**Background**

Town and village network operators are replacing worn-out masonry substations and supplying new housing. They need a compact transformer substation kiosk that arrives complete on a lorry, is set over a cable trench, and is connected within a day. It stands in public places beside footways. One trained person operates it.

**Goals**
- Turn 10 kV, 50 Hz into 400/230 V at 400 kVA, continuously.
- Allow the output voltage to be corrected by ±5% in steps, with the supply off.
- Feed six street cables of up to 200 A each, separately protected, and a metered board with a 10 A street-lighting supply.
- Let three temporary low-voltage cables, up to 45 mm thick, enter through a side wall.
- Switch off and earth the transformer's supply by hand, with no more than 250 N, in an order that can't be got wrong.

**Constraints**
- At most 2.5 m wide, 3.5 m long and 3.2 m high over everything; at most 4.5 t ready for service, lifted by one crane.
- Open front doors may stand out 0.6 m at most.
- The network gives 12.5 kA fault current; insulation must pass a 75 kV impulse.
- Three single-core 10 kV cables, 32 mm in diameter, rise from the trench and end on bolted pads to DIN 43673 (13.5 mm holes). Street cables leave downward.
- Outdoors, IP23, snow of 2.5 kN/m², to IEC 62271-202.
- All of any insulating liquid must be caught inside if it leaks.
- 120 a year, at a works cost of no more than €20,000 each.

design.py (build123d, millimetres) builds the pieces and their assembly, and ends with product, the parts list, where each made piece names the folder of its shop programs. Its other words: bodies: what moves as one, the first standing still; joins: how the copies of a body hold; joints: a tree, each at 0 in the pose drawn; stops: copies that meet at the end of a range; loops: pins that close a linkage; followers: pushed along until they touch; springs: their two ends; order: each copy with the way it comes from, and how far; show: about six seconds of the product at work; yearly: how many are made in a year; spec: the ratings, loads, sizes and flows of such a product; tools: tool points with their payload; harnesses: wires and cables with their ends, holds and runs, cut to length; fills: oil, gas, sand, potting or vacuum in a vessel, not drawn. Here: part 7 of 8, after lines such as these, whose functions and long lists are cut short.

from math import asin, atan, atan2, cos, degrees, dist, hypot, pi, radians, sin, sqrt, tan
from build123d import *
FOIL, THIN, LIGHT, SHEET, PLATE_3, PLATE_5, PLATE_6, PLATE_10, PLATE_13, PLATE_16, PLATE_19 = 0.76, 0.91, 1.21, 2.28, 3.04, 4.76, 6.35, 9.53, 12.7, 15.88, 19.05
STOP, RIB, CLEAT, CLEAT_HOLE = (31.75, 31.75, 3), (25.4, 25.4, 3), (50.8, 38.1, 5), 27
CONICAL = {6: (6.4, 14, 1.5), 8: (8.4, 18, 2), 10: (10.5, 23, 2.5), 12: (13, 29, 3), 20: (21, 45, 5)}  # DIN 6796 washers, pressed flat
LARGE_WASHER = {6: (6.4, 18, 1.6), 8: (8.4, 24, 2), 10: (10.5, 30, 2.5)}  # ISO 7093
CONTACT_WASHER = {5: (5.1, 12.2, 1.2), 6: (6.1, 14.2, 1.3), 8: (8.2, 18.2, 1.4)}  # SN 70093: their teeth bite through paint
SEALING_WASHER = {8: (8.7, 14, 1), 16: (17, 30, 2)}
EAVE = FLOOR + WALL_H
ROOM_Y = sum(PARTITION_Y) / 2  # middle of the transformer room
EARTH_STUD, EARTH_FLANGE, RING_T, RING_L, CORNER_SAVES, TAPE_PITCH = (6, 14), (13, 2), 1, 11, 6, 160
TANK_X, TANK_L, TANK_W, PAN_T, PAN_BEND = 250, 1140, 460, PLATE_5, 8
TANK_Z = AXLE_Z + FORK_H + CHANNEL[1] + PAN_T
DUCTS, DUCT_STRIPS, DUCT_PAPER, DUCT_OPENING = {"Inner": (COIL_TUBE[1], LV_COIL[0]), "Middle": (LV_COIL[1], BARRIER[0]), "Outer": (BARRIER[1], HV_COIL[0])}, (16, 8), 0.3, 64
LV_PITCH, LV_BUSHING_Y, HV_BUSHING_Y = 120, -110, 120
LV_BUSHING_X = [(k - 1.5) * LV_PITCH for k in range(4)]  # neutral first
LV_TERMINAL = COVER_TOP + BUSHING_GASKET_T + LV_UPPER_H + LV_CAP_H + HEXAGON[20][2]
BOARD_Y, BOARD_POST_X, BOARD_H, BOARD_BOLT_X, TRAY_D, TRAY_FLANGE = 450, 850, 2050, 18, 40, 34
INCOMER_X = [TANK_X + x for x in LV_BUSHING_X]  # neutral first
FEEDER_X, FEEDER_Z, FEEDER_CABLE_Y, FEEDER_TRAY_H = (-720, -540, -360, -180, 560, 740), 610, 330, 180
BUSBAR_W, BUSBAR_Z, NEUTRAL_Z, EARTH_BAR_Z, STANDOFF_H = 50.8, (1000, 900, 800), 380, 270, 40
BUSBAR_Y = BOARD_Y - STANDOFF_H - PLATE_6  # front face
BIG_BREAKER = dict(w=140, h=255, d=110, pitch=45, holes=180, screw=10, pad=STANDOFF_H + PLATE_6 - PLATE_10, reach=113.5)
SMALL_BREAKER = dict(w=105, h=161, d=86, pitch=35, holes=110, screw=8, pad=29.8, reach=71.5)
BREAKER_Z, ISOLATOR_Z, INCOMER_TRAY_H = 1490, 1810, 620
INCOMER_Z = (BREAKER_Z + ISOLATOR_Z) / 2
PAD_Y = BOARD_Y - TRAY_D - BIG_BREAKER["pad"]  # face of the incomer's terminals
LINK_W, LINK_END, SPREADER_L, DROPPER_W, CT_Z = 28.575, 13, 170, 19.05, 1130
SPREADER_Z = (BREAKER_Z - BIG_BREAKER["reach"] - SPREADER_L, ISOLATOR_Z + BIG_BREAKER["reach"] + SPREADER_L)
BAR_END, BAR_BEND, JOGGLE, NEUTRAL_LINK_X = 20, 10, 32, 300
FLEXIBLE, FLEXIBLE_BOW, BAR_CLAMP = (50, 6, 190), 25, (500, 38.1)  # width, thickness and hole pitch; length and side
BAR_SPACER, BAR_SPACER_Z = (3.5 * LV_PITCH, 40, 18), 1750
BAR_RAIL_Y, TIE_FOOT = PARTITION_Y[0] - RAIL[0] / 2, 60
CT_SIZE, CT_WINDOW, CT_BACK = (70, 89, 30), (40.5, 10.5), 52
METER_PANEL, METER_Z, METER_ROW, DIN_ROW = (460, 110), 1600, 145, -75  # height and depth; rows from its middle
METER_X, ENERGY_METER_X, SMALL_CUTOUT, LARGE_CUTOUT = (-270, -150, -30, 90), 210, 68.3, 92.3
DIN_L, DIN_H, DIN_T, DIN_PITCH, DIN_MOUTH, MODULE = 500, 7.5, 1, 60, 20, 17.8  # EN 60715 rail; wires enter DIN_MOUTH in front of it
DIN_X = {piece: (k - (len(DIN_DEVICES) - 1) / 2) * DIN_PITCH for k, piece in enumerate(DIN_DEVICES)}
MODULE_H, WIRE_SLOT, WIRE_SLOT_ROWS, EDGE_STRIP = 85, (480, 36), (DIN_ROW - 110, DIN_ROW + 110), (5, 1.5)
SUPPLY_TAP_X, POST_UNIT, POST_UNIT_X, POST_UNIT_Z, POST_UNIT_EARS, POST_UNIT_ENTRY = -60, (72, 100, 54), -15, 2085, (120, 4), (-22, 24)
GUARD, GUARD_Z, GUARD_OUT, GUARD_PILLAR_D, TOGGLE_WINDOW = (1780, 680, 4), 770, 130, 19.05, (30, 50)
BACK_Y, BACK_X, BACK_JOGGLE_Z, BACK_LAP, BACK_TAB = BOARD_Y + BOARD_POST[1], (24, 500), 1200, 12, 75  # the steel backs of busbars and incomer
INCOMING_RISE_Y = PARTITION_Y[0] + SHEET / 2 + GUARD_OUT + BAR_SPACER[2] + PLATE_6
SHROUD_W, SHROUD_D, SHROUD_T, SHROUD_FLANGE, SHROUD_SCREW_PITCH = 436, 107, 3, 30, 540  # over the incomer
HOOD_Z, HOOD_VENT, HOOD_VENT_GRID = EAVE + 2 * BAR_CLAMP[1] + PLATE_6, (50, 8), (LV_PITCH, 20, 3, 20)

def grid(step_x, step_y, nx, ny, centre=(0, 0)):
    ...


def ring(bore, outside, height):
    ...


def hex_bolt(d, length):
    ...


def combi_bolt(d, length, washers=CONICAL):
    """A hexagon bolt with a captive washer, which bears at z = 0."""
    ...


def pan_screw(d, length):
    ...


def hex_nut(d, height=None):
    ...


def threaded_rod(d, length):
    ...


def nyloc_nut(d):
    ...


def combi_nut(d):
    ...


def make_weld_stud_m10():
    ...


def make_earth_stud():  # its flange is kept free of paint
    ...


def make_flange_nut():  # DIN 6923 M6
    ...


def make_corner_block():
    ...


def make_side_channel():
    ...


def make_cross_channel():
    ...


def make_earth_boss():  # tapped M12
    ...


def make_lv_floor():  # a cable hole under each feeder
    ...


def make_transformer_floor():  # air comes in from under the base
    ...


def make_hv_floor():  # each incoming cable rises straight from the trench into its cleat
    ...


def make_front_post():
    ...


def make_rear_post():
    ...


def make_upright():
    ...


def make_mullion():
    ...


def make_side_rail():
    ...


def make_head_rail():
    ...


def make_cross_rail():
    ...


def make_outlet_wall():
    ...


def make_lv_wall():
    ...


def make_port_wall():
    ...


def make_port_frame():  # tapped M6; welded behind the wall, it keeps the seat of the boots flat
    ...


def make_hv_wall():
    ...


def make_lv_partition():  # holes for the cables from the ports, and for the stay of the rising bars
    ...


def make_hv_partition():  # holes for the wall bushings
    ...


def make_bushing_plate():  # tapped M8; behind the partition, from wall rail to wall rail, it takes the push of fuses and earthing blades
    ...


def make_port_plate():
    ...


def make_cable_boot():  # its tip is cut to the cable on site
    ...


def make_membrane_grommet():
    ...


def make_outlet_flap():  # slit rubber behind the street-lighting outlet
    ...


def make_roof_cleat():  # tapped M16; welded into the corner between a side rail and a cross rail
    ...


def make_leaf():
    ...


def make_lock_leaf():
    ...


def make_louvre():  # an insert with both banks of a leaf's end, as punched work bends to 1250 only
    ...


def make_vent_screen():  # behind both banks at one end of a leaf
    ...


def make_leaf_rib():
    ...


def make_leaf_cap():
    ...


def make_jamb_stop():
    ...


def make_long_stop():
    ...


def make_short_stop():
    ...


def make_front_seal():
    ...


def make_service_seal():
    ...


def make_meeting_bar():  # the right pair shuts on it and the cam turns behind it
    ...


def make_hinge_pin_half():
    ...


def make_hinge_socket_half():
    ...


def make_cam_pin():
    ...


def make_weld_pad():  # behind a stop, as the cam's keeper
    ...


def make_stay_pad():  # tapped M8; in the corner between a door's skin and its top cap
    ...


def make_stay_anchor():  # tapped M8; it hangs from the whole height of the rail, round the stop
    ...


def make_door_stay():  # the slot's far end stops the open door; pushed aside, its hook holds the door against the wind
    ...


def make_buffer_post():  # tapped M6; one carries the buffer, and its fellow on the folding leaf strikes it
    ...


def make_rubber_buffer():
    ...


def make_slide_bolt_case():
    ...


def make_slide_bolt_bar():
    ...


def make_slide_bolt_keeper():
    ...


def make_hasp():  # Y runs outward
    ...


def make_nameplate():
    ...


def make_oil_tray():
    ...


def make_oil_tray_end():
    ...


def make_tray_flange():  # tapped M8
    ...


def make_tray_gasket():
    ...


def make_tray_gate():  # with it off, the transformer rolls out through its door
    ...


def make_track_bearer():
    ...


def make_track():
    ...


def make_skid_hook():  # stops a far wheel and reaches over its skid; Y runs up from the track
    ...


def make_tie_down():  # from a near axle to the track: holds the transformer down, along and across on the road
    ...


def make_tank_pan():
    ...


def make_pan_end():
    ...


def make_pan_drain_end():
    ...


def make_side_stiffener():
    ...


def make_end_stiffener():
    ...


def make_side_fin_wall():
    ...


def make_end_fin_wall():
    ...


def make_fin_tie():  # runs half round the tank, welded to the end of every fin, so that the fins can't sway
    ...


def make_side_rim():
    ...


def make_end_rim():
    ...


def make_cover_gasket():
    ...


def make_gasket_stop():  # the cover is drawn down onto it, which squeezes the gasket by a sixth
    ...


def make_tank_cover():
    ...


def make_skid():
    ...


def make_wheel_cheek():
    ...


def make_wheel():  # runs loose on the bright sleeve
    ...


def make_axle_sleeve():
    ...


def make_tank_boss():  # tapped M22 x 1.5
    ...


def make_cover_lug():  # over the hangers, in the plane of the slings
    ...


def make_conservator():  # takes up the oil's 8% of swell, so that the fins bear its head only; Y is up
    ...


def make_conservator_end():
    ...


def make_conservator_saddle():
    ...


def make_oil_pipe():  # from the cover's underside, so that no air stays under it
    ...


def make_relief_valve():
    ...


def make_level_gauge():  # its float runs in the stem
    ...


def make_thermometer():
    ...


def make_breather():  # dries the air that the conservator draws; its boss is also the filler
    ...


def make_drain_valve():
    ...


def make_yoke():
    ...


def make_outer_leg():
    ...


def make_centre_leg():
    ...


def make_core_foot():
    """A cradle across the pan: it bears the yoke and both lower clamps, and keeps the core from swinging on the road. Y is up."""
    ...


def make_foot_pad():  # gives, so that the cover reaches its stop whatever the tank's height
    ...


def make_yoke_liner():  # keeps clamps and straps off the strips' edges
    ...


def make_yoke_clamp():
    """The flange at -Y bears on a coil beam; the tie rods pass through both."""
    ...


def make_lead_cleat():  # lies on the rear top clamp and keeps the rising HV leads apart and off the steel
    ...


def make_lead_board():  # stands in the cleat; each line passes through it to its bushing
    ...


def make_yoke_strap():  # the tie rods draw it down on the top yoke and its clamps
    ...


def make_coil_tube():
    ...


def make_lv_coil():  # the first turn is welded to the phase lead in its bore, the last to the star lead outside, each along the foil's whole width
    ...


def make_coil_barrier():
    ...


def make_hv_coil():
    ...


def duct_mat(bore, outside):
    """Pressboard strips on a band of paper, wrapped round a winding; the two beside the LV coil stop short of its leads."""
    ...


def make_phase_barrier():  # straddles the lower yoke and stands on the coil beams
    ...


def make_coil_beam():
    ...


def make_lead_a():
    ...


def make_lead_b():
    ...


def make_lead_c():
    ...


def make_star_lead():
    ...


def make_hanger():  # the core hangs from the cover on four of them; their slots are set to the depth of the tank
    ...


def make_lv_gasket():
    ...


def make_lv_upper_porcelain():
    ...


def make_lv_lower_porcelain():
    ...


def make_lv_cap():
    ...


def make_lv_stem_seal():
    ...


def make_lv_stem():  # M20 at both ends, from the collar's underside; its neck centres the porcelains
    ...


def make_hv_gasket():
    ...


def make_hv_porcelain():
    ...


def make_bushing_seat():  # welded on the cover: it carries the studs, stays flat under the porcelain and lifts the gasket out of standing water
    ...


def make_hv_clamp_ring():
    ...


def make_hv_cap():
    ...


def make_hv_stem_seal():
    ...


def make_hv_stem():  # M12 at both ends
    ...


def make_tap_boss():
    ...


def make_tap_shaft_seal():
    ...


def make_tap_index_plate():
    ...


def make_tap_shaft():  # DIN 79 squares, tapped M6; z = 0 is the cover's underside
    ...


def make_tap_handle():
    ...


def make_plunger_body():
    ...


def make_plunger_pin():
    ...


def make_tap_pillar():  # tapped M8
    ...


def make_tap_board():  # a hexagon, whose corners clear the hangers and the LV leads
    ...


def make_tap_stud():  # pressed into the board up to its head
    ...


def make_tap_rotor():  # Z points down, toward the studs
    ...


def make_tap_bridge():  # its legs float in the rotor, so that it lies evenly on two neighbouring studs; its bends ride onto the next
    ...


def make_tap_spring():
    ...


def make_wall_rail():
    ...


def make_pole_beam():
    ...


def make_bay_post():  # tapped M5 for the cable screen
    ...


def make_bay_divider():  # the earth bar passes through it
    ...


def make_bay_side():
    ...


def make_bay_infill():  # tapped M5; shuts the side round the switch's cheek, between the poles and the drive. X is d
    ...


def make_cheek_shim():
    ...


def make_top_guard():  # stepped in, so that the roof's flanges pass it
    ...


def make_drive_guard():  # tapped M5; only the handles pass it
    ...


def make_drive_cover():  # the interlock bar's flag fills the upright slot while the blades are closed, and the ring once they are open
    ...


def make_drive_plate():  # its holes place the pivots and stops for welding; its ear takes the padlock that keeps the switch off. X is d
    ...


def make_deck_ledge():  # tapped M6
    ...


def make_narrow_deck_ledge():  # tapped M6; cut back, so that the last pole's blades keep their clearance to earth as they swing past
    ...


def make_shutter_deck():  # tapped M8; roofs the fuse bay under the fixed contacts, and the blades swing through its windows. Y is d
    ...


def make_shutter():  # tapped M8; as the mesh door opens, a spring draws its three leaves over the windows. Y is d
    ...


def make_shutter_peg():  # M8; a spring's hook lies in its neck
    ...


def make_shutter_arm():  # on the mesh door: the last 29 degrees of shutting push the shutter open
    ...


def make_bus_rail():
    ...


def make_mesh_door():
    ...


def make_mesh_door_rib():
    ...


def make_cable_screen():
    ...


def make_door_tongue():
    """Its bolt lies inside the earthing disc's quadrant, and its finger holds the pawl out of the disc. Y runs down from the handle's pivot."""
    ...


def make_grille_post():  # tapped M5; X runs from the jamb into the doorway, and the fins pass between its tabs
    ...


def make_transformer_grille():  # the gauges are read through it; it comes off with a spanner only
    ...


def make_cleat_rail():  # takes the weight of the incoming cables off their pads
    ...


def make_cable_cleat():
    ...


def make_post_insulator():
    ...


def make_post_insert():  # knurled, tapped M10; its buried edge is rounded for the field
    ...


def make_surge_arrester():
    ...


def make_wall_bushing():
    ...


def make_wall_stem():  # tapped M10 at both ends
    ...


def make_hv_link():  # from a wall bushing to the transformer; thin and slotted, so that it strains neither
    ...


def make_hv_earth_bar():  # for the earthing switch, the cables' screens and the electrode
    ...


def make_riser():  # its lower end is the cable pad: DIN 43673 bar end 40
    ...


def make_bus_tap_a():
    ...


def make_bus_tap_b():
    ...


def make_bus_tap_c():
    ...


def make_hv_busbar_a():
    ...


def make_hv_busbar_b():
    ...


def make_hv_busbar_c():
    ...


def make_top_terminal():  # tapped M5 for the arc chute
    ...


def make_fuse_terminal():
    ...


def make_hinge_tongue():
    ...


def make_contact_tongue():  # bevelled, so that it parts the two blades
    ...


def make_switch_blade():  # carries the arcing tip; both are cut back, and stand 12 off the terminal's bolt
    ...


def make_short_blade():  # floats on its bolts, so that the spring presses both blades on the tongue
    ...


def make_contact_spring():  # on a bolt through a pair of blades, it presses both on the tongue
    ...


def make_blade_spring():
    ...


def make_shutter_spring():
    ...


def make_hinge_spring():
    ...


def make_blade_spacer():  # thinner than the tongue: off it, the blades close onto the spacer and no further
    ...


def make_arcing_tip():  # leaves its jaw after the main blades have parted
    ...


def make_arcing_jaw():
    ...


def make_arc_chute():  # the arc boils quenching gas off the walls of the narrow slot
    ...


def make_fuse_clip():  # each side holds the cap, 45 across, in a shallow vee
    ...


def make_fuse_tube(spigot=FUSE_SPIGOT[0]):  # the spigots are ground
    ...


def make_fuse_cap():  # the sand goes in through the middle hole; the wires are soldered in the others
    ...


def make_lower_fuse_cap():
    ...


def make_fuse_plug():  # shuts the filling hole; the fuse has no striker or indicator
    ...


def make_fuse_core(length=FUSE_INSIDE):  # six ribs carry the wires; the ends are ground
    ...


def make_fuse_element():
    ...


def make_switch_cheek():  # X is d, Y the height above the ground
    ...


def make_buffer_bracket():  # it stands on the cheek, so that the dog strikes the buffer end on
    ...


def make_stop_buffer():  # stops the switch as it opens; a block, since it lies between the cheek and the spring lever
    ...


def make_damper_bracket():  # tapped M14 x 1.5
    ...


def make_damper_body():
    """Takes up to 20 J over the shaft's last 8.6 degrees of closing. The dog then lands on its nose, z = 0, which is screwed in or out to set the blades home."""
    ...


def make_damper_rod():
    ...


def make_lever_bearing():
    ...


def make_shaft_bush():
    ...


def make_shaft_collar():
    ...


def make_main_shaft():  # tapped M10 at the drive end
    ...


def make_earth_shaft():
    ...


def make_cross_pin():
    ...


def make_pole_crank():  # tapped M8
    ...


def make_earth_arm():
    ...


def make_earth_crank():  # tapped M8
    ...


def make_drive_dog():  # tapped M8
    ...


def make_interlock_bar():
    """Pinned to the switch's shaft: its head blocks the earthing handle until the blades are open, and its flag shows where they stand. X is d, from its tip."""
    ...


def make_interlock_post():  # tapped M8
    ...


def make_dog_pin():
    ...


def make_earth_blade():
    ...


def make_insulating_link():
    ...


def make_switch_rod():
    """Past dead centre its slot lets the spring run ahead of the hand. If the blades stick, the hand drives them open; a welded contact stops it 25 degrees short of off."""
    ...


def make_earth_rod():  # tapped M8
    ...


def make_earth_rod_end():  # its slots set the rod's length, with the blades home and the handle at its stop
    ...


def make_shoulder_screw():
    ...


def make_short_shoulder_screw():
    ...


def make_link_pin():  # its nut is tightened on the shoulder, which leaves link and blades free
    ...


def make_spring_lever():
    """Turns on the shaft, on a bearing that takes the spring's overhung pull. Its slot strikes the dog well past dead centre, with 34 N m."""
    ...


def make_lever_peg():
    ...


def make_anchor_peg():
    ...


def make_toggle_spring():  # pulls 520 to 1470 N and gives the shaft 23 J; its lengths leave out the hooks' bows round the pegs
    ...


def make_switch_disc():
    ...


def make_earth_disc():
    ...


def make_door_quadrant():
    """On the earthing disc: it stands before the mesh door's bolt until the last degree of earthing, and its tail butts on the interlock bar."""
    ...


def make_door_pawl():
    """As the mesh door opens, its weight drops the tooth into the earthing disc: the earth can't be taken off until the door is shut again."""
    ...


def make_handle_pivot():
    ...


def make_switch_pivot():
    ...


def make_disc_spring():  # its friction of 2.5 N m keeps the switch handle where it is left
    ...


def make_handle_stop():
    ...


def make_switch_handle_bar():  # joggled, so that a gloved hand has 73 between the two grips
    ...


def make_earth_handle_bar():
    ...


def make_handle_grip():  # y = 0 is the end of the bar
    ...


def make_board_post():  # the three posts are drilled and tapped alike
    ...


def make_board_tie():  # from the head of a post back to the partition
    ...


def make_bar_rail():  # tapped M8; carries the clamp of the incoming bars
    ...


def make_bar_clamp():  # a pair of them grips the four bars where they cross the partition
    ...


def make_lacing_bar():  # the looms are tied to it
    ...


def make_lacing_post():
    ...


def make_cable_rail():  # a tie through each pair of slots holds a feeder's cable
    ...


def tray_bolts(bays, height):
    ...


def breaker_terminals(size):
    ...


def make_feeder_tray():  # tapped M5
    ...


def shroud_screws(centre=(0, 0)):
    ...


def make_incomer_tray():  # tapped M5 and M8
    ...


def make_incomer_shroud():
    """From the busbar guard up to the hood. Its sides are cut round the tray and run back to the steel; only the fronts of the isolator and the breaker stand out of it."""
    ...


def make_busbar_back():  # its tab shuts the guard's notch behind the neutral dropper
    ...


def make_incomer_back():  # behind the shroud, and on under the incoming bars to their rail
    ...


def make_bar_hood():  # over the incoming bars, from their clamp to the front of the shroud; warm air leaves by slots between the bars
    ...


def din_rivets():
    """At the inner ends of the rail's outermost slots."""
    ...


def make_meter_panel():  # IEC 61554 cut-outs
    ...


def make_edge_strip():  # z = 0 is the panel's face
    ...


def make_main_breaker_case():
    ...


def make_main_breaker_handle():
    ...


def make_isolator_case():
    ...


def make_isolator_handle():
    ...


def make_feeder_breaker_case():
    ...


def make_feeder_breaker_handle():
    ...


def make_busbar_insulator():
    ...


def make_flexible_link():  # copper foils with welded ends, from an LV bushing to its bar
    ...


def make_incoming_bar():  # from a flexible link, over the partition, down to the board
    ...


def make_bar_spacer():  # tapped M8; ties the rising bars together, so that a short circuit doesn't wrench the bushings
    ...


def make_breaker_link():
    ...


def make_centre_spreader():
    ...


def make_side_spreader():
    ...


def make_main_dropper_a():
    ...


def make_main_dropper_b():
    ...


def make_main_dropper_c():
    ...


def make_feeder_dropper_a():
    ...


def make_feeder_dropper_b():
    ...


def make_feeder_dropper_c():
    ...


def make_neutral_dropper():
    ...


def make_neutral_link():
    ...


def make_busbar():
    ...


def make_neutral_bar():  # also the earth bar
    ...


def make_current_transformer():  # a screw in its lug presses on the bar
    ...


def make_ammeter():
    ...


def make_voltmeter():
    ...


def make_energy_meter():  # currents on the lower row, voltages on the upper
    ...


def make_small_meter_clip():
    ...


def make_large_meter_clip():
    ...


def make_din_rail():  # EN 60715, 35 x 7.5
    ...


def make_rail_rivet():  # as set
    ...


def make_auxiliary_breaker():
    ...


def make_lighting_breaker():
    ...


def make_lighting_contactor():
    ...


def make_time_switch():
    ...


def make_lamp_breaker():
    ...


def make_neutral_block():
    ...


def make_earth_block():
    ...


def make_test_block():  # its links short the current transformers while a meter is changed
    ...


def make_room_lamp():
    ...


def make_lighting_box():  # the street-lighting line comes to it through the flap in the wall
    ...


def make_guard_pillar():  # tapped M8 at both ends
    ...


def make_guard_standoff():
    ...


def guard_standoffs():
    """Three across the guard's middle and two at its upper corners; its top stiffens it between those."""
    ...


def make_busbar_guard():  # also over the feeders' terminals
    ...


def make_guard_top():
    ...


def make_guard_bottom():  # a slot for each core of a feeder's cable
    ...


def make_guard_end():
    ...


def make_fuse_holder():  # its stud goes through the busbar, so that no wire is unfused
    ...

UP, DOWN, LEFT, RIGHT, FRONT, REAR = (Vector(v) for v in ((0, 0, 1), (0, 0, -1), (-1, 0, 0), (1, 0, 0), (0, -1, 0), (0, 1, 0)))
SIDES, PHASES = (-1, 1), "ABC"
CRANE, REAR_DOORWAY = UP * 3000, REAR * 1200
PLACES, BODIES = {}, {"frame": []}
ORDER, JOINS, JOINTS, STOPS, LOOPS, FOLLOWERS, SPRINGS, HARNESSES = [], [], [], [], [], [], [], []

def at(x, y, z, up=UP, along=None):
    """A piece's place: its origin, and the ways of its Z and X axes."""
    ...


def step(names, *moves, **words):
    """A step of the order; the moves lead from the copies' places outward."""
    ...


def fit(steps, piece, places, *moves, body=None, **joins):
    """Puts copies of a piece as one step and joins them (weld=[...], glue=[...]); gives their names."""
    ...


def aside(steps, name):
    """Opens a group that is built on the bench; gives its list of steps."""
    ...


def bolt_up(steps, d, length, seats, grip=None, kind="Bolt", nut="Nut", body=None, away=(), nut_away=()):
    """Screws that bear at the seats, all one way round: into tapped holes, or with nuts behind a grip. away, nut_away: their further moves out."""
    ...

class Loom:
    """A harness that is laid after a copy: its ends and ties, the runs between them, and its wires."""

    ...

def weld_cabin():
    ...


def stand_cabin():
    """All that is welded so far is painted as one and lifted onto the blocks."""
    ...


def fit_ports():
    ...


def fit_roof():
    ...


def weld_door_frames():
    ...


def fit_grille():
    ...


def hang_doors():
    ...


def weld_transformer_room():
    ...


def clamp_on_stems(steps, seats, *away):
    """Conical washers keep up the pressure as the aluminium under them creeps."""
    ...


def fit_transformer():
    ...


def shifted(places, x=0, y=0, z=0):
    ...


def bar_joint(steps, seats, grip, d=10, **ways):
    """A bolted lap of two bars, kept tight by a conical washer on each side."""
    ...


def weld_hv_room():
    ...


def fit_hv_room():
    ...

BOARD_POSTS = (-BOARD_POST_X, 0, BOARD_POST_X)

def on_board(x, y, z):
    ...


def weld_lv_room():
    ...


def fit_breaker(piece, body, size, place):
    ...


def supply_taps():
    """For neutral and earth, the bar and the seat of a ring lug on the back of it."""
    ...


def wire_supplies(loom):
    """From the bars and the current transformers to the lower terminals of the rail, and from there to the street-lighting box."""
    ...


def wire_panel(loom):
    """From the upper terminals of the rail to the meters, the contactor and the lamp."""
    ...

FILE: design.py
def fit_lv_board():
    out, behind, face, big, small = FRONT * 200, (REAR * 150, CRANE), BOARD_Y - TRAY_D, BIG_BREAKER, SMALL_BREAKER
    over_bar, under_bar, beside_bar, round_back = (UP * 50, out), (DOWN * 50, out), (RIGHT * (LV_PITCH / 2), out), (REAR * 150, RIGHT * BACK_X[1], CRANE)
    trays = [on_board(x, BOARD_Y, z) for x, z in ((-BOARD_POST_X / 2, METER_Z), (0, FEEDER_Z), (BOARD_POST_X / 2, INCOMER_Z))]
    bench, panel = aside(ORDER, "meter panel"), trays[0] * Pos(0, 0, METER_PANEL[1])
    fit(bench, "Meter panel", trays[0])
    rail = fit(bench, "DIN rail", panel * Pos(0, DIN_ROW), out)
    fit(bench, "Rail rivet", [panel * Pos(*spot, DIN_T) for spot in din_rivets()], out)
    ORDER.append(step(["@meter panel"], out))
    fit(ORDER, "Feeder tray", trays[1], out)
    fit(ORDER, "Incomer tray", trays[2], out)
    for place, (bays, height, thick) in zip(trays, ((1, METER_PANEL[0], SHEET), (2, FEEDER_TRAY_H, PLATE_5), (1, INCOMER_TRAY_H, PLATE_5))):
        bolt_up(ORDER, 8, 16, [place * Pos(*spot, thick) for spot in tray_bolts(bays, height)], kind="Earthing bolt")
    feet, neutral = [on_board(x, BOARD_Y, z) for z in (*BUSBAR_Z, NEUTRAL_Z) for x in BOARD_POSTS], on_board(INCOMER_X[0], face, INCOMER_Z)
    pillars = [on_board(x, BOARD_Y, z) for x, z in guard_standoffs()]
    fit(ORDER, "Busbar insulator", [*feet, neutral], out)
    fit(ORDER, "Guard standoff", pillars, out)
    fit(ORDER, "Busbar", [on_board(0, BOARD_Y - STANDOFF_H, z) for z in BUSBAR_Z], out)
    fit(ORDER, "Neutral bar", [on_board(0, BOARD_Y - STANDOFF_H, NEUTRAL_Z), on_board(0, BOARD_Y, EARTH_BAR_Z)], out)
    fit(ORDER, "Neutral dropper", on_board(INCOMER_X[0], BUSBAR_Y, NEUTRAL_Z), out)
    link = on_board(NEUTRAL_LINK_X, BOARD_Y - PLATE_6, EARTH_BAR_Z)
    fit(ORDER, "Neutral link", link, out)
    bolt_up(ORDER, 8, 20, [*shifted([*feet, neutral], z=STANDOFF_H + PLATE_6), *(on_board(x, BOARD_Y - PLATE_6, EARTH_BAR_Z) for x in BOARD_POSTS)], kind="Combi bolt")
    bar_joint(ORDER, shifted([link, *(on_board(x, BUSBAR_Y, NEUTRAL_Z) for x in (INCOMER_X[0], NEUTRAL_LINK_X))], z=PLATE_6), 2 * PLATE_6, nut_away=round_back)

    breaker, isolator, feeders = on_board(INCOMER_X[2], face, BREAKER_Z), on_board(INCOMER_X[2], face, ISOLATOR_Z), [on_board(x, face, FEEDER_Z) for x in FEEDER_X]
    screws = fit_breaker("Isolator", "isolator", big, isolator) + fit_breaker("Main breaker", "main breaker", big, breaker)
    for k, place in enumerate(feeders):
        screws += fit_breaker("Feeder breaker", f"feeder {k + 1}", small, place)
    bolt_up(ORDER, 5, 25, screws, kind="Screw")
    ends = [isolator * Pos(0, big["reach"], big["pad"]), breaker * Rot(0, 0, 180) * Pos(0, big["reach"], big["pad"])]
    fit(ORDER, "Breaker link", [breaker * Pos(k * big["pitch"], big["reach"], big["pad"]) for k in (-1, 0, 1)], out)
    fit(ORDER, "Centre spreader", ends, out)
    fit(ORDER, "Side spreader", [*shifted(ends, x=big["pitch"]), *(end * at(-big["pitch"], 0, PLATE_10, DOWN, LEFT) for end in ends)], out)
    bolt_up(ORDER, 10, 20, [unit * Pos(*spot, big["pad"] + PLATE_10) for unit in (breaker, isolator) for spot in breaker_terminals(big)], kind="Combi bolt")
    mains, taps = [on_board(x, BUSBAR_Y, z) for x, z in zip(INCOMER_X[1:], BUSBAR_Z)], []
    bench = aside(ORDER, "main droppers")
    for phase, place in zip(PHASES, mains):
        fit(bench, f"Main dropper {phase}", place, out)
    rings = [at(x, PAD_Y - PLATE_10 - CT_WINDOW[1] / 2, CT_Z, UP, LEFT) for x in INCOMER_X[1:]]
    fit(bench, "Current transformer", rings, UP * 150)
    bolt_up(bench, 5, 12, [r * at(0, PLATE_10 - CT_WINDOW[1] / 2 + 12, CT_SIZE[2] + 7, REAR) for r in rings], kind="Screw")
    ORDER.append(step(["@main droppers"], out))
    bar_joint(ORDER, shifted(mains, z=PLATE_10), PLATE_10 + PLATE_6, nut_away=under_bar)
    bar_joint(ORDER, [on_board(x, PAD_Y - 2 * PLATE_10, SPREADER_Z[0]) for x in INCOMER_X[1:]], 2 * PLATE_10, nut_away=beside_bar)
    for k, (phase, z) in enumerate(zip(PHASES, BUSBAR_Z)):
        row = [at(x + (k - 1) * small["pitch"], BUSBAR_Y, z, FRONT, LEFT) for x in FEEDER_X]
        fit(ORDER, f"Feeder dropper {phase}", row, out)
        taps += row
    bar_joint(ORDER, shifted(taps, z=PLATE_6), 2 * PLATE_6, 8, nut_away=over_bar)
    bolt_up(ORDER, 8, 16, [f * Pos(k * small["pitch"], small["reach"], small["pad"] + PLATE_6) for f in feeders for k in (-1, 0, 1)], kind="Combi bolt")

    saddle, stems = Pos(TANK_X, BAR_RAIL_Y - CLEAT_HOLE, EAVE), [Pos(x, ROOM_Y + LV_BUSHING_Y, TANK_Z + LV_TERMINAL) for x in INCOMER_X]
    fit(ORDER, "Bar clamp", saddle, UP * 50)
    fit(ORDER, "Incoming bar", stems, UP * 1200)
    fit(ORDER, "Bar clamp", saddle * Pos(0, 0, BAR_CLAMP[1] + PLATE_6), UP * 50)
    fit(ORDER, "Bar hood", saddle * Pos(0, 0, HOOD_Z - EAVE), UP * 150)
    bolt_up(ORDER, 8, 100, [saddle * Pos(*spot, HOOD_Z - EAVE + SHEET) for spot in grid(LV_PITCH, 0, 3, 1)], kind="Combi bolt")
    fit(ORDER, "Flexible link", stems, UP * 50)
    clamp_on_stems(ORDER, shifted(stems, z=FLEXIBLE[1]))
    bar_joint(ORDER, shifted(stems, y=-FLEXIBLE[2], z=FLEXIBLE[1]), FLEXIBLE[1] + PLATE_6, nut_away=(RIGHT * (LV_PITCH / 2), CRANE))
    spacer = on_board(TANK_X, INCOMING_RISE_Y - PLATE_6, BAR_SPACER_Z)
    fit(ORDER, "Bar spacer", spacer, RIGHT * BAR_SPACER[0], CRANE)
    fit(ORDER, "Guard pillar", spacer * Pos(0, 0, BAR_SPACER[2]), RIGHT * BAR_SPACER[0], REAR * 50, CRANE)
    bolt_up(ORDER, 8, 25, [spacer * at(x, 0, -PLATE_6, DOWN) for x in LV_BUSHING_X], kind="Combi bolt", away=[CRANE])
    bolt_up(ORDER, 8, 35, [spacer * at(0, 0, 0, DOWN)], kind="Combi bolt", away=[CRANE])
    bolt_up(ORDER, 8, 20, [spacer * Pos(0, 0, BAR_SPACER[2] + GUARD_OUT + SHEET)], kind="Combi bolt", away=(FRONT * 100, RIGHT * BAR_CLAMP[0], CRANE))
    tops = [on_board(x, PAD_Y - PLATE_10 - PLATE_6, SPREADER_Z[1]) for x in INCOMER_X]
    for seats, thick in ((tops[:1], PLATE_6), (tops[1:], PLATE_10)):
        bar_joint(ORDER, seats, PLATE_6 + thick, nut_away=beside_bar)

    for piece, size, stations in (("Ammeter", "Small", METER_X[:3]), ("Voltmeter", "Small", METER_X[3:]), ("Energy meter", "Large", [ENERGY_METER_X])):
        meters = fit(ORDER, piece, [panel * Pos(x, METER_ROW) for x in stations], out)
        fit(ORDER, f"{size} meter clip", [panel * at(x, METER_ROW, -SHEET, DOWN) for x in stations], *behind, clamp=meters)
    for piece, x in DIN_X.items():
        fit(ORDER, piece, panel * Pos(x, DIN_ROW, DIN_H), RIGHT * (DIN_L / 2 + 40 - x), clamp=rail)
    fit(ORDER, "Edge strip", [panel * Pos(0, row) for row in WIRE_SLOT_ROWS], FRONT * 120, snap=["Meter panel-1"])
    for piece, x in zip(("Lighting box", "Room lamp"), BOARD_POSTS):
        fit(ORDER, piece, on_board(x + POST_UNIT_X, BOARD_Y, POST_UNIT_Z), out)
        bolt_up(ORDER, 5, 12, [on_board(x + POST_UNIT_X, BOARD_Y - POST_UNIT_EARS[1], POST_UNIT_Z + s * POST_UNIT_EARS[0] / 2) for s in SIDES], kind="Screw")
    holders = [on_board(SUPPLY_TAP_X, BUSBAR_Y, z) for z in BUSBAR_Z]
    fit(ORDER, "Fuse holder", holders, out)
    fit(ORDER, "Combi nut M6", [holder * at(0, 0, -PLATE_6, DOWN) for holder in holders], REAR * 15, *over_bar)
    lugs = bolt_up(ORDER, 6, 20, [at(*spot, REAR) * Pos(0, 0, RING_T) for _, spot in supply_taps().values()], PLATE_6 + RING_T, kind="Combi bolt", away=behind)
    wire_supplies(Loom("Supplies", lugs[-1]))
    wire_panel(Loom("Meter panel", lugs[-1]))
    shroud = on_board(TANK_X, face, INCOMER_Z)
    fit(ORDER, "Incomer shroud", shroud, out)
    bolt_up(ORDER, 5, 10, [shroud * Pos(*spot, SHROUD_T) for spot in shroud_screws()], kind="Screw")
    bench, (w, h, t) = aside(ORDER, "busbar guard"), GUARD
    front = fit(bench, "Busbar guard", on_board(0, BOARD_Y - GUARD_OUT, GUARD_Z))
    returns = [fit(bench, piece, Pos(0, BOARD_Y - GUARD_OUT, GUARD_Z + z), -out, glue=front)[0] for piece, z in (("Guard bottom", -h / 2), ("Guard top", h / 2 - t))]
    for x in (-w / 2, w / 2 - t):
        fit(bench, "Guard end", at(x, BOARD_Y - GUARD_OUT, GUARD_Z, RIGHT), -out, glue=front + returns)
    ORDER.append(step(["@busbar guard"], out))
    bolt_up(ORDER, 8, 20, shifted(pillars, z=GUARD_OUT + GUARD[2]), kind="Washer bolt")


def build_up():
    weld_cabin()
    weld_door_frames()
    weld_transformer_room()
    weld_hv_room()
    weld_lv_room()
    stand_cabin()
    fit_transformer()
    fit_hv_room()
    fit_lv_board()
    fit_ports()
    fit_grille()
    hang_doors()
    fit_roof()


def placed(piece, shape):
    return [place * shape for place in PLACES[piece]]


build_up()

if __name__ == "__main__":
    assembly = Compound(children=[
        *placed("Side channel", make_side_channel()),  # Side channel
        *placed("Cross channel", make_cross_channel()),  # Cross channel
        *placed("Earth boss", make_earth_boss()),  # Earth boss
        *placed("LV floor", make_lv_floor()),  # LV floor
        *placed("Transformer floor", make_transformer_floor()),  # Transformer floor
        *placed("HV floor", make_hv_floor()),  # HV floor
        *placed("Front post", make_front_post()),  # Front post
        *placed("Rear post", make_rear_post()),  # Rear post
        *placed("Upright", make_upright()),  # Upright
        *placed("Mullion", make_mullion()),  # Mullion
        *placed("LV partition", make_lv_partition()),  # LV partition
        *placed("HV partition", make_hv_partition()),  # HV partition
        *placed("Side rail", make_side_rail()),  # Side rail
        *placed("Head rail", make_head_rail()),  # Head rail
        *placed("Cross rail", make_cross_rail()),  # Cross rail
        *placed("Outlet wall", make_outlet_wall()),  # Outlet wall
        *placed("LV wall", make_lv_wall()),  # LV wall
        *placed("Port wall", make_port_wall()),  # Port wall
        *placed("HV wall", make_hv_wall()),  # HV wall
        *placed("Port frame", make_port_frame()),  # Port frame
        *placed("Roof cleat", make_roof_cleat()),  # Roof cleat
        *placed("Long stop", make_long_stop()),  # Long stop
        *placed("Jamb stop", make_jamb_stop()),  # Jamb stop
        *placed("Hinge pin half", make_hinge_pin_half()),  # Hinge pin half
        *placed("Stay anchor", make_stay_anchor()),  # Stay anchor
        *placed("Earth stud", make_earth_stud()),  # Earth stud
        *placed("Short stop", make_short_stop()),  # Short stop
        *placed("Weld pad", make_weld_pad()),  # Weld pad
        *placed("Frame hasp", make_hasp()),  # Frame hasp
        *placed("Grille post", make_grille_post()),  # Grille post
        *placed("Oil tray", make_oil_tray()),  # Oil tray
        *placed("Oil tray end", make_oil_tray_end()),  # Oil tray end
        *placed("Tray flange", make_tray_flange()),  # Tray flange
        *placed("Track bearer", make_track_bearer()),  # Track bearer
        *placed("Track", make_track()),  # Track
        *placed("Skid hook", make_skid_hook()),  # Skid hook
        *placed("Wall rail", make_wall_rail()),  # Wall rail
        *placed("Bushing plate", make_bushing_plate()),  # Bushing plate
        *placed("Pole beam", make_pole_beam()),  # Pole beam
        *placed("Bay divider", make_bay_divider()),  # Bay divider
        *placed("Cleat rail", make_cleat_rail()),  # Cleat rail
        *placed("Bus rail", make_bus_rail()),  # Bus rail
        *placed("Bay post", make_bay_post()),  # Bay post
        *placed("Bay side", make_bay_side()),  # Bay side
        *placed("Deck ledge", make_deck_ledge()),  # Deck ledge
        *placed("Narrow deck ledge", make_narrow_deck_ledge()),  # Narrow deck ledge
        *placed("Drive plate", make_drive_plate()),  # Drive plate
        *placed("Switch pivot", make_switch_pivot()),  # Switch pivot
        *placed("Handle pivot", make_handle_pivot()),  # Handle pivot
        *placed("Handle stop", make_handle_stop()),  # Handle stop
        *placed("Interlock post", make_interlock_post()),  # Interlock post
        *placed("Drive guard", make_drive_guard()),  # Drive guard
        *placed("Top guard", make_top_guard()),  # Top guard
        *placed("Board post", make_board_post()),  # Board post
        *placed("Board tie", make_board_tie()),  # Board tie
        *placed("Bar rail", make_bar_rail()),  # Bar rail
        *placed("Cable rail", make_cable_rail()),  # Cable rail
        *placed("Lacing bar", make_lacing_bar()),  # Lacing bar
        *placed("Lacing post", make_lacing_post()),  # Lacing post
        *placed("Busbar back", make_busbar_back()),  # Busbar back
        *placed("Incomer back", make_incomer_back()),  # Incomer back
        *placed("Corner block", make_corner_block()),  # Corner block
        *placed("Tank pan", make_tank_pan()),  # Tank pan
        *placed("Pan end", make_pan_end()),  # Pan end

        *placed("Pan drain end", make_pan_drain_end()),  # Pan drain end
        *placed("Tank boss", make_tank_boss()),  # Tank boss
        *placed("Side stiffener", make_side_stiffener()),  # Side stiffener
        *placed("End stiffener", make_end_stiffener()),  # End stiffener
        *placed("Skid", make_skid()),  # Skid
        *placed("Wheel cheek", make_wheel_cheek()),  # Wheel cheek
        *placed("Side fin wall", make_side_fin_wall()),  # Side fin wall
        *placed("End fin wall", make_end_fin_wall()),  # End fin wall
        *placed("Fin tie", make_fin_tie()),  # Fin tie
        *placed("Side rim", make_side_rim()),  # Side rim
        *placed("End rim", make_end_rim()),  # End rim
        *placed("Gasket stop", make_gasket_stop()),  # Gasket stop
        *placed("Wheel", make_wheel()),  # Wheel
        *placed("Axle sleeve", make_axle_sleeve()),  # Axle sleeve
        *placed("Tie down", make_tie_down()),  # Tie down
        *placed("Bolt M16x110", hex_bolt(16, 110)),  # Bolt M16x110
        *placed("Nyloc nut M16", nyloc_nut(16)),  # Nyloc nut M16
        *placed("Drain valve", make_drain_valve()),  # Drain valve
        *placed("Foot pad", make_foot_pad()),  # Foot pad
        *placed("Core foot", make_core_foot()),  # Core foot
        *placed("Yoke", make_yoke()),  # Yoke
        *placed("Yoke liner", make_yoke_liner()),  # Yoke liner
        *placed("Yoke clamp", make_yoke_clamp()),  # Yoke clamp
        *placed("Bolt M16x220", hex_bolt(16, 220)),  # Bolt M16x220
        *placed("Outer leg", make_outer_leg()),  # Outer leg
        *placed("Centre leg", make_centre_leg()),  # Centre leg
        *placed("Coil beam", make_coil_beam()),  # Coil beam
        *placed("LV coil", make_lv_coil()),  # LV coil
        *placed("Lead A", make_lead_a()),  # Lead A
        *placed("Lead B", make_lead_b()),  # Lead B
        *placed("Lead C", make_lead_c()),  # Lead C
        *placed("Star lead", make_star_lead()),  # Star lead
        *placed("Inner duct mat", duct_mat(*DUCTS["Inner"])),  # Inner duct mat
        *placed("Coil tube", make_coil_tube()),  # Coil tube
        *placed("Middle duct mat", duct_mat(*DUCTS["Middle"])),  # Middle duct mat
        *placed("Coil barrier", make_coil_barrier()),  # Coil barrier
        *placed("Outer duct mat", duct_mat(*DUCTS["Outer"])),  # Outer duct mat
        *placed("HV coil", make_hv_coil()),  # HV coil
        *placed("Phase barrier", make_phase_barrier()),  # Phase barrier
        *placed("Yoke strap", make_yoke_strap()),  # Yoke strap
        *placed("Stud M12x690", threaded_rod(12, 690)),  # Stud M12x690
        *placed("Nyloc nut M12", nyloc_nut(12)),  # Nyloc nut M12
        *placed("Lead cleat", make_lead_cleat()),  # Lead cleat
        *placed("Lead board", make_lead_board()),  # Lead board
        *placed("Combi bolt M6x30", combi_bolt(6, 30)),  # Combi bolt M6x30
        *placed("Flange nut", make_flange_nut()),  # Flange nut
        *placed("Tank cover", make_tank_cover()),  # Tank cover
        *placed("Hanger", make_hanger()),  # Hanger
        *placed("Cover lug", make_cover_lug()),  # Cover lug
        *placed("Bushing seat", make_bushing_seat()),  # Bushing seat
        *placed("Weld stud M10", make_weld_stud_m10()),  # Weld stud M10
        *placed("Tap boss", make_tap_boss()),  # Tap boss
        *placed("Tap index plate", make_tap_index_plate()),  # Tap index plate
        *placed("Tap pillar", make_tap_pillar()),  # Tap pillar
        *placed("Conservator saddle", make_conservator_saddle()),  # Conservator saddle
        *placed("Oil pipe", make_oil_pipe()),  # Oil pipe
        *placed("Conservator", make_conservator()),  # Conservator
        *placed("Conservator end", make_conservator_end()),  # Conservator end
        *placed("HV gasket", make_hv_gasket()),  # HV gasket
        *placed("HV porcelain", make_hv_porcelain()),  # HV porcelain
        *placed("HV clamp ring", make_hv_clamp_ring()),  # HV clamp ring
        *placed("Nut M10", hex_nut(10)),  # Nut M10
        *placed("HV stem", make_hv_stem()),  # HV stem
        *placed("HV stem seal", make_hv_stem_seal()),  # HV stem seal
        *placed("HV cap", make_hv_cap()),  # HV cap
        *placed("Nut M12", hex_nut(12)),  # Nut M12
        *placed("LV gasket", make_lv_gasket()),  # LV gasket
        *placed("LV upper porcelain", make_lv_upper_porcelain()),  # LV upper porcelain
        *placed("LV lower porcelain", make_lv_lower_porcelain()),  # LV lower porcelain
        *placed("LV stem", make_lv_stem()),  # LV stem
        *placed("LV stem seal", make_lv_stem_seal()),  # LV stem seal
        *placed("LV cap", make_lv_cap()),  # LV cap
        *placed("Stem nut", hex_nut(20)),  # Stem nut
        *placed("Relief valve", make_relief_valve()),  # Relief valve
        *placed("Level gauge", make_level_gauge()),  # Level gauge
        *placed("Breather", make_breather()),  # Breather
        *placed("Thermometer", make_thermometer()),  # Thermometer
        *placed("Tap shaft seal", make_tap_shaft_seal()),  # Tap shaft seal
        *placed("Tap shaft", make_tap_shaft()),  # Tap shaft
        *placed("Tap handle", make_tap_handle()),  # Tap handle
        *placed("Cam pin", make_cam_pin()),  # Cam pin
        *placed("Plunger body", make_plunger_body()),  # Plunger body
        *placed("Plunger pin", make_plunger_pin()),  # Plunger pin
        *placed("Washer bolt M6x12", combi_bolt(6, 12, LARGE_WASHER)),  # Washer bolt M6x12
        *placed("Tap rotor", make_tap_rotor()),  # Tap rotor
        *placed("Tap bridge", make_tap_bridge()),  # Tap bridge
        *placed("Tap spring", make_tap_spring()),  # Tap spring
        *placed("Tap board", make_tap_board()),  # Tap board
        *placed("Tap stud", make_tap_stud()),  # Tap stud
        *placed("Bolt M8x20", hex_bolt(8, 20)),  # Bolt M8x20
        *placed("Bolt M12x30", hex_bolt(12, 30)),  # Bolt M12x30
        *placed("Conical washer M20", ring(*CONICAL[20])),  # Conical washer M20
        *placed("Cover gasket", make_cover_gasket()),  # Cover gasket
        *placed("Bolt M10x30", hex_bolt(10, 30)),  # Bolt M10x30
        *placed("Bolt M12x20", hex_bolt(12, 20)),  # Bolt M12x20
        *placed("Tray gasket", make_tray_gasket()),  # Tray gasket
        *placed("Tray gate", make_tray_gate()),  # Tray gate
        *placed("Sealing bolt M8x20", combi_bolt(8, 20, SEALING_WASHER)),  # Sealing bolt M8x20
        *placed("Switch cheek", make_switch_cheek()),  # Switch cheek
        *placed("Main shaft", make_main_shaft()),  # Main shaft
        *placed("Pole crank", make_pole_crank()),  # Pole crank
        *placed("Earth shaft", make_earth_shaft()),  # Earth shaft
        *placed("Earth arm", make_earth_arm()),  # Earth arm
        *placed("Anchor peg", make_anchor_peg()),  # Anchor peg
        *placed("Buffer bracket", make_buffer_bracket()),  # Buffer bracket
        *placed("Damper bracket", make_damper_bracket()),  # Damper bracket
        *placed("Shaft bush", make_shaft_bush()),  # Shaft bush
        *placed("Shaft collar", make_shaft_collar()),  # Shaft collar
        *placed("Stop buffer", make_stop_buffer()),  # Stop buffer
        *placed("Damper body", make_damper_body()),  # Damper body
        *placed("Damper rod", make_damper_rod()),  # Damper rod
        *placed("Drive dog", make_drive_dog()),  # Drive dog
        *placed("Cross pin", make_cross_pin()),  # Cross pin
        *placed("Earth crank", make_earth_crank()),  # Earth crank
        *placed("Dog pin", make_dog_pin()),  # Dog pin
        *placed("Spring lever", make_spring_lever()),  # Spring lever
        *placed("Lever peg", make_lever_peg()),  # Lever peg
        *placed("Lever bearing", make_lever_bearing()),  # Lever bearing
        *placed("Washer bolt M10x16", combi_bolt(10, 16, LARGE_WASHER)),  # Washer bolt M10x16
        *placed("Post insert", make_post_insert()),  # Post insert
        *placed("Post insulator", make_post_insulator()),  # Post insulator
        *placed("Bolt M10x25", hex_bolt(10, 25)),  # Bolt M10x25
        *placed("Top terminal", make_top_terminal()),  # Top terminal
        *placed("Contact tongue", make_contact_tongue()),  # Contact tongue
        *placed("Arcing jaw", make_arcing_jaw()),  # Arcing jaw
        *placed("Arc chute", make_arc_chute()),  # Arc chute
        *placed("Screw M5x10", pan_screw(5, 10)),  # Screw M5x10
        *placed("Combi bolt M10x25", combi_bolt(10, 25)),  # Combi bolt M10x25
        *placed("Fuse terminal", make_fuse_terminal()),  # Fuse terminal
        *placed("Hinge tongue", make_hinge_tongue()),  # Hinge tongue
        *placed("Fuse clip", make_fuse_clip()),  # Fuse clip
        *placed("Combi bolt M8x20", combi_bolt(8, 20)),  # Combi bolt M8x20
        *placed("Nut M8", hex_nut(8)),  # Nut M8
        *placed("Insulating link", make_insulating_link()),  # Insulating link
        *placed("Shoulder screw", make_shoulder_screw()),  # Shoulder screw
        *placed("Blade spacer", make_blade_spacer()),  # Blade spacer
        *placed("Short blade", make_short_blade()),  # Short blade
        *placed("Switch blade", make_switch_blade()),  # Switch blade
        *placed("Arcing tip", make_arcing_tip()),  # Arcing tip
        *placed("Blade spring", make_blade_spring()),  # Blade spring
        *placed("Washer bolt M6x45", combi_bolt(6, 45, LARGE_WASHER)),  # Washer bolt M6x45
        *placed("Nyloc nut M6", nyloc_nut(6)),  # Nyloc nut M6
        *placed("Hinge spring", make_hinge_spring()),  # Hinge spring
        *placed("Washer bolt M10x50", combi_bolt(10, 50, LARGE_WASHER)),  # Washer bolt M10x50
        *placed("Nyloc nut M10", nyloc_nut(10)),  # Nyloc nut M10
        *placed("Link pin", make_link_pin()),  # Link pin
        *placed("Earth blade", make_earth_blade()),  # Earth blade
        *placed("Contact spring", make_contact_spring()),  # Contact spring
        *placed("Combi bolt M8x30", combi_bolt(8, 30)),  # Combi bolt M8x30
        *placed("Cheek shim", make_cheek_shim()),  # Cheek shim
        *placed("Bay infill", make_bay_infill()),  # Bay infill
        *placed("Earthing bolt M5x10", combi_bolt(5, 10, CONTACT_WASHER)),  # Earthing bolt M5x10
        *placed("Wall stem", make_wall_stem()),  # Wall stem
        *placed("Wall bushing", make_wall_bushing()),  # Wall bushing
        *placed("HV link", make_hv_link()),  # HV link
        *placed("Combi nut M12", combi_nut(12)),  # Combi nut M12
        *placed("Surge arrester", make_surge_arrester()),  # Surge arrester
        *placed("Cable cleat", make_cable_cleat()),  # Cable cleat
        *placed("HV earth bar", make_hv_earth_bar()),  # HV earth bar
        *placed("Combi bolt M12x25", combi_bolt(12, 25)),  # Combi bolt M12x25
        *placed("Riser", make_riser()),  # Riser
        *placed("Fuse core", make_fuse_core()),  # Fuse core
        *placed("Fuse element", make_fuse_element()),  # Fuse element
        *placed("Fuse tube", make_fuse_tube()),  # Fuse tube
        *placed("Lower fuse cap", make_lower_fuse_cap()),  # Lower fuse cap
        *placed("Fuse cap", make_fuse_cap()),  # Fuse cap
        *placed("Fuse plug", make_fuse_plug()),  # Fuse plug
        *placed("Cable screen", make_cable_screen()),  # Cable screen
        *placed("Mesh door", make_mesh_door()),  # Mesh door
        *placed("Mesh door rib", make_mesh_door_rib()),  # Mesh door rib
        *placed("Hinge socket half", make_hinge_socket_half()),  # Hinge socket half
        *placed("Door tongue", make_door_tongue()),  # Door tongue
        *placed("Shutter arm", make_shutter_arm()),  # Shutter arm
        *placed("Shutter deck", make_shutter_deck()),  # Shutter deck
        *placed("Combi bolt M6x20", combi_bolt(6, 20)),  # Combi bolt M6x20
        *placed("Shutter", make_shutter()),  # Shutter
        *placed("Shutter peg", make_shutter_peg()),  # Shutter peg
        *placed("Shutter spring", make_shutter_spring()),  # Shutter spring
        *placed("HV busbar A", make_hv_busbar_a()),  # HV busbar A
        *placed("Bus tap A", make_bus_tap_a()),  # Bus tap A
        *placed("HV busbar B", make_hv_busbar_b()),  # HV busbar B
        *placed("Bus tap B", make_bus_tap_b()),  # Bus tap B
        *placed("HV busbar C", make_hv_busbar_c()),  # HV busbar C
        *placed("Bus tap C", make_bus_tap_c()),  # Bus tap C
        *placed("Combi bolt M10x30", combi_bolt(10, 30)),  # Combi bolt M10x30
        *placed("Combi nut M10", combi_nut(10)),  # Combi nut M10
        *placed("Door pawl", make_door_pawl()),  # Door pawl
        *placed("Interlock bar", make_interlock_bar()),  # Interlock bar
        *placed("Short shoulder screw", make_short_shoulder_screw()),  # Short shoulder screw
        *placed("Earth disc", make_earth_disc()),  # Earth disc
        *placed("Door quadrant", make_door_quadrant()),  # Door quadrant
        *placed("Earth handle bar", make_earth_handle_bar()),  # Earth handle bar
        *placed("Handle grip", make_handle_grip()),  # Handle grip
        *placed("Earth rod", make_earth_rod()),  # Earth rod
        *placed("Earth rod end", make_earth_rod_end()),  # Earth rod end
        *placed("Disc spring", make_disc_spring()),  # Disc spring
        *placed("Switch disc", make_switch_disc()),  # Switch disc
        *placed("Switch handle bar", make_switch_handle_bar()),  # Switch handle bar
        *placed("Switch rod", make_switch_rod()),  # Switch rod
        *placed("Toggle spring", make_toggle_spring()),  # Toggle spring
        *placed("Drive cover", make_drive_cover()),  # Drive cover
        *placed("Meter panel", make_meter_panel()),  # Meter panel
        *placed("DIN rail", make_din_rail()),  # DIN rail
        *placed("Rail rivet", make_rail_rivet()),  # Rail rivet
        *placed("Feeder tray", make_feeder_tray()),  # Feeder tray
        *placed("Incomer tray", make_incomer_tray()),  # Incomer tray
        *placed("Earthing bolt M8x16", combi_bolt(8, 16, CONTACT_WASHER)),  # Earthing bolt M8x16
        *placed("Busbar insulator", make_busbar_insulator()),  # Busbar insulator
        *placed("Guard pillar", make_guard_pillar()),  # Guard pillar
        *placed("Guard standoff", make_guard_standoff()),  # Guard standoff
        *placed("Busbar", make_busbar()),  # Busbar
        *placed("Neutral bar", make_neutral_bar()),  # Neutral bar
        *placed("Neutral dropper", make_neutral_dropper()),  # Neutral dropper
        *placed("Neutral link", make_neutral_link()),  # Neutral link
        *placed("Isolator case", make_isolator_case()),  # Isolator case
        *placed("Isolator handle", make_isolator_handle()),  # Isolator handle
        *placed("Main breaker case", make_main_breaker_case()),  # Main breaker case
        *placed("Main breaker handle", make_main_breaker_handle()),  # Main breaker handle
        *placed("Feeder breaker case", make_feeder_breaker_case()),  # Feeder breaker case
        *placed("Feeder breaker handle", make_feeder_breaker_handle()),  # Feeder breaker handle
        *placed("Screw M5x25", pan_screw(5, 25)),  # Screw M5x25
        *placed("Breaker link", make_breaker_link()),  # Breaker link
        *placed("Centre spreader", make_centre_spreader()),  # Centre spreader
        *placed("Side spreader", make_side_spreader()),  # Side spreader
        *placed("Combi bolt M10x20", combi_bolt(10, 20)),  # Combi bolt M10x20
        *placed("Main dropper A", make_main_dropper_a()),  # Main dropper A
        *placed("Main dropper B", make_main_dropper_b()),  # Main dropper B
        *placed("Main dropper C", make_main_dropper_c()),  # Main dropper C
        *placed("Current transformer", make_current_transformer()),  # Current transformer
        *placed("Screw M5x12", pan_screw(5, 12)),  # Screw M5x12
        *placed("Combi bolt M10x35", combi_bolt(10, 35)),  # Combi bolt M10x35
        *placed("Feeder dropper A", make_feeder_dropper_a()),  # Feeder dropper A
        *placed("Feeder dropper B", make_feeder_dropper_b()),  # Feeder dropper B
        *placed("Feeder dropper C", make_feeder_dropper_c()),  # Feeder dropper C
        *placed("Combi nut M8", combi_nut(8)),  # Combi nut M8
        *placed("Combi bolt M8x16", combi_bolt(8, 16)),  # Combi bolt M8x16
        *placed("Bar clamp", make_bar_clamp()),  # Bar clamp
        *placed("Incoming bar", make_incoming_bar()),  # Incoming bar
        *placed("Bar hood", make_bar_hood()),  # Bar hood
        *placed("Combi bolt M8x100", combi_bolt(8, 100)),  # Combi bolt M8x100
        *placed("Flexible link", make_flexible_link()),  # Flexible link
        *placed("Bar spacer", make_bar_spacer()),  # Bar spacer
        *placed("Combi bolt M8x25", combi_bolt(8, 25)),  # Combi bolt M8x25
        *placed("Combi bolt M8x35", combi_bolt(8, 35)),  # Combi bolt M8x35
        *placed("Ammeter", make_ammeter()),  # Ammeter
        *placed("Small meter clip", make_small_meter_clip()),  # Small meter clip
        *placed("Voltmeter", make_voltmeter()),  # Voltmeter
        *placed("Energy meter", make_energy_meter()),  # Energy meter
        *placed("Large meter clip", make_large_meter_clip()),  # Large meter clip
        *placed("Time switch", make_time_switch()),  # Time switch
        *placed("Lighting contactor", make_lighting_contactor()),  # Lighting contactor
        *placed("Lighting breaker", make_lighting_breaker()),  # Lighting breaker
        *placed("Auxiliary breaker", make_auxiliary_breaker()),  # Auxiliary breaker
        *placed("Lamp breaker", make_lamp_breaker()),  # Lamp breaker
        *placed("Neutral block", make_neutral_block()),  # Neutral block
        *placed("Earth block", make_earth_block()),  # Earth block
        *placed("Test block", make_test_block()),  # Test block
        *placed("Edge strip", make_edge_strip()),  # Edge strip
        *placed("Lighting box", make_lighting_box()),  # Lighting box
        *placed("Room lamp", make_room_lamp()),  # Room lamp
        *placed("Fuse holder", make_fuse_holder()),  # Fuse holder
        *placed("Combi nut M6", combi_nut(6)),  # Combi nut M6
        *placed("Nut M6", hex_nut(6)),  # Nut M6
        *placed("Incomer shroud", make_incomer_shroud()),  # Incomer shroud
        *placed("Busbar guard", make_busbar_guard()),  # Busbar guard
        *placed("Guard bottom", make_guard_bottom()),  # Guard bottom
        *placed("Guard top", make_guard_top()),  # Guard top
        *placed("Guard end", make_guard_end()),  # Guard end
        *placed("Washer bolt M8x20", combi_bolt(8, 20, LARGE_WASHER)),  # Washer bolt M8x20
        *placed("Cable boot", make_cable_boot()),  # Cable boot
        *placed("Port plate", make_port_plate()),  # Port plate
        *placed("Earthing bolt M6x16", combi_bolt(6, 16, CONTACT_WASHER)),  # Earthing bolt M6x16
        *placed("Outlet flap", make_outlet_flap()),  # Outlet flap
        *placed("Membrane grommet", make_membrane_grommet()),  # Membrane grommet
        *placed("Transformer grille", make_transformer_grille()),  # Transformer grille
        *placed("Front seal", make_front_seal()),  # Front seal
        *placed("Service seal", make_service_seal()),  # Service seal
        *placed("Leaf", make_leaf()),  # Leaf
        *placed("Leaf rib", make_leaf_rib()),  # Leaf rib
        *placed("Leaf cap", make_leaf_cap()),  # Leaf cap
        *placed("Louvre", make_louvre()),  # Louvre
        *placed("Vent screen", make_vent_screen()),  # Vent screen
        *placed("Stay pad", make_stay_pad()),  # Stay pad
        *placed("Buffer post", make_buffer_post()),  # Buffer post
        *placed("Slide bolt case", make_slide_bolt_case()),  # Slide bolt case
        *placed("Slide bolt bar", make_slide_bolt_bar()),  # Slide bolt bar
        *placed("Slide bolt keeper", make_slide_bolt_keeper()),  # Slide bolt keeper
        *placed("Hasp", make_hasp()),  # Hasp
        *placed("Meeting bar", make_meeting_bar()),  # Meeting bar
        *placed("Nameplate", make_nameplate()),  # Nameplate
        *placed("Rubber buffer", make_rubber_buffer()),  # Rubber buffer
        *placed("Door stay", make_door_stay()),  # Door stay
        *placed("Lock leaf", make_lock_leaf()),  # Lock leaf
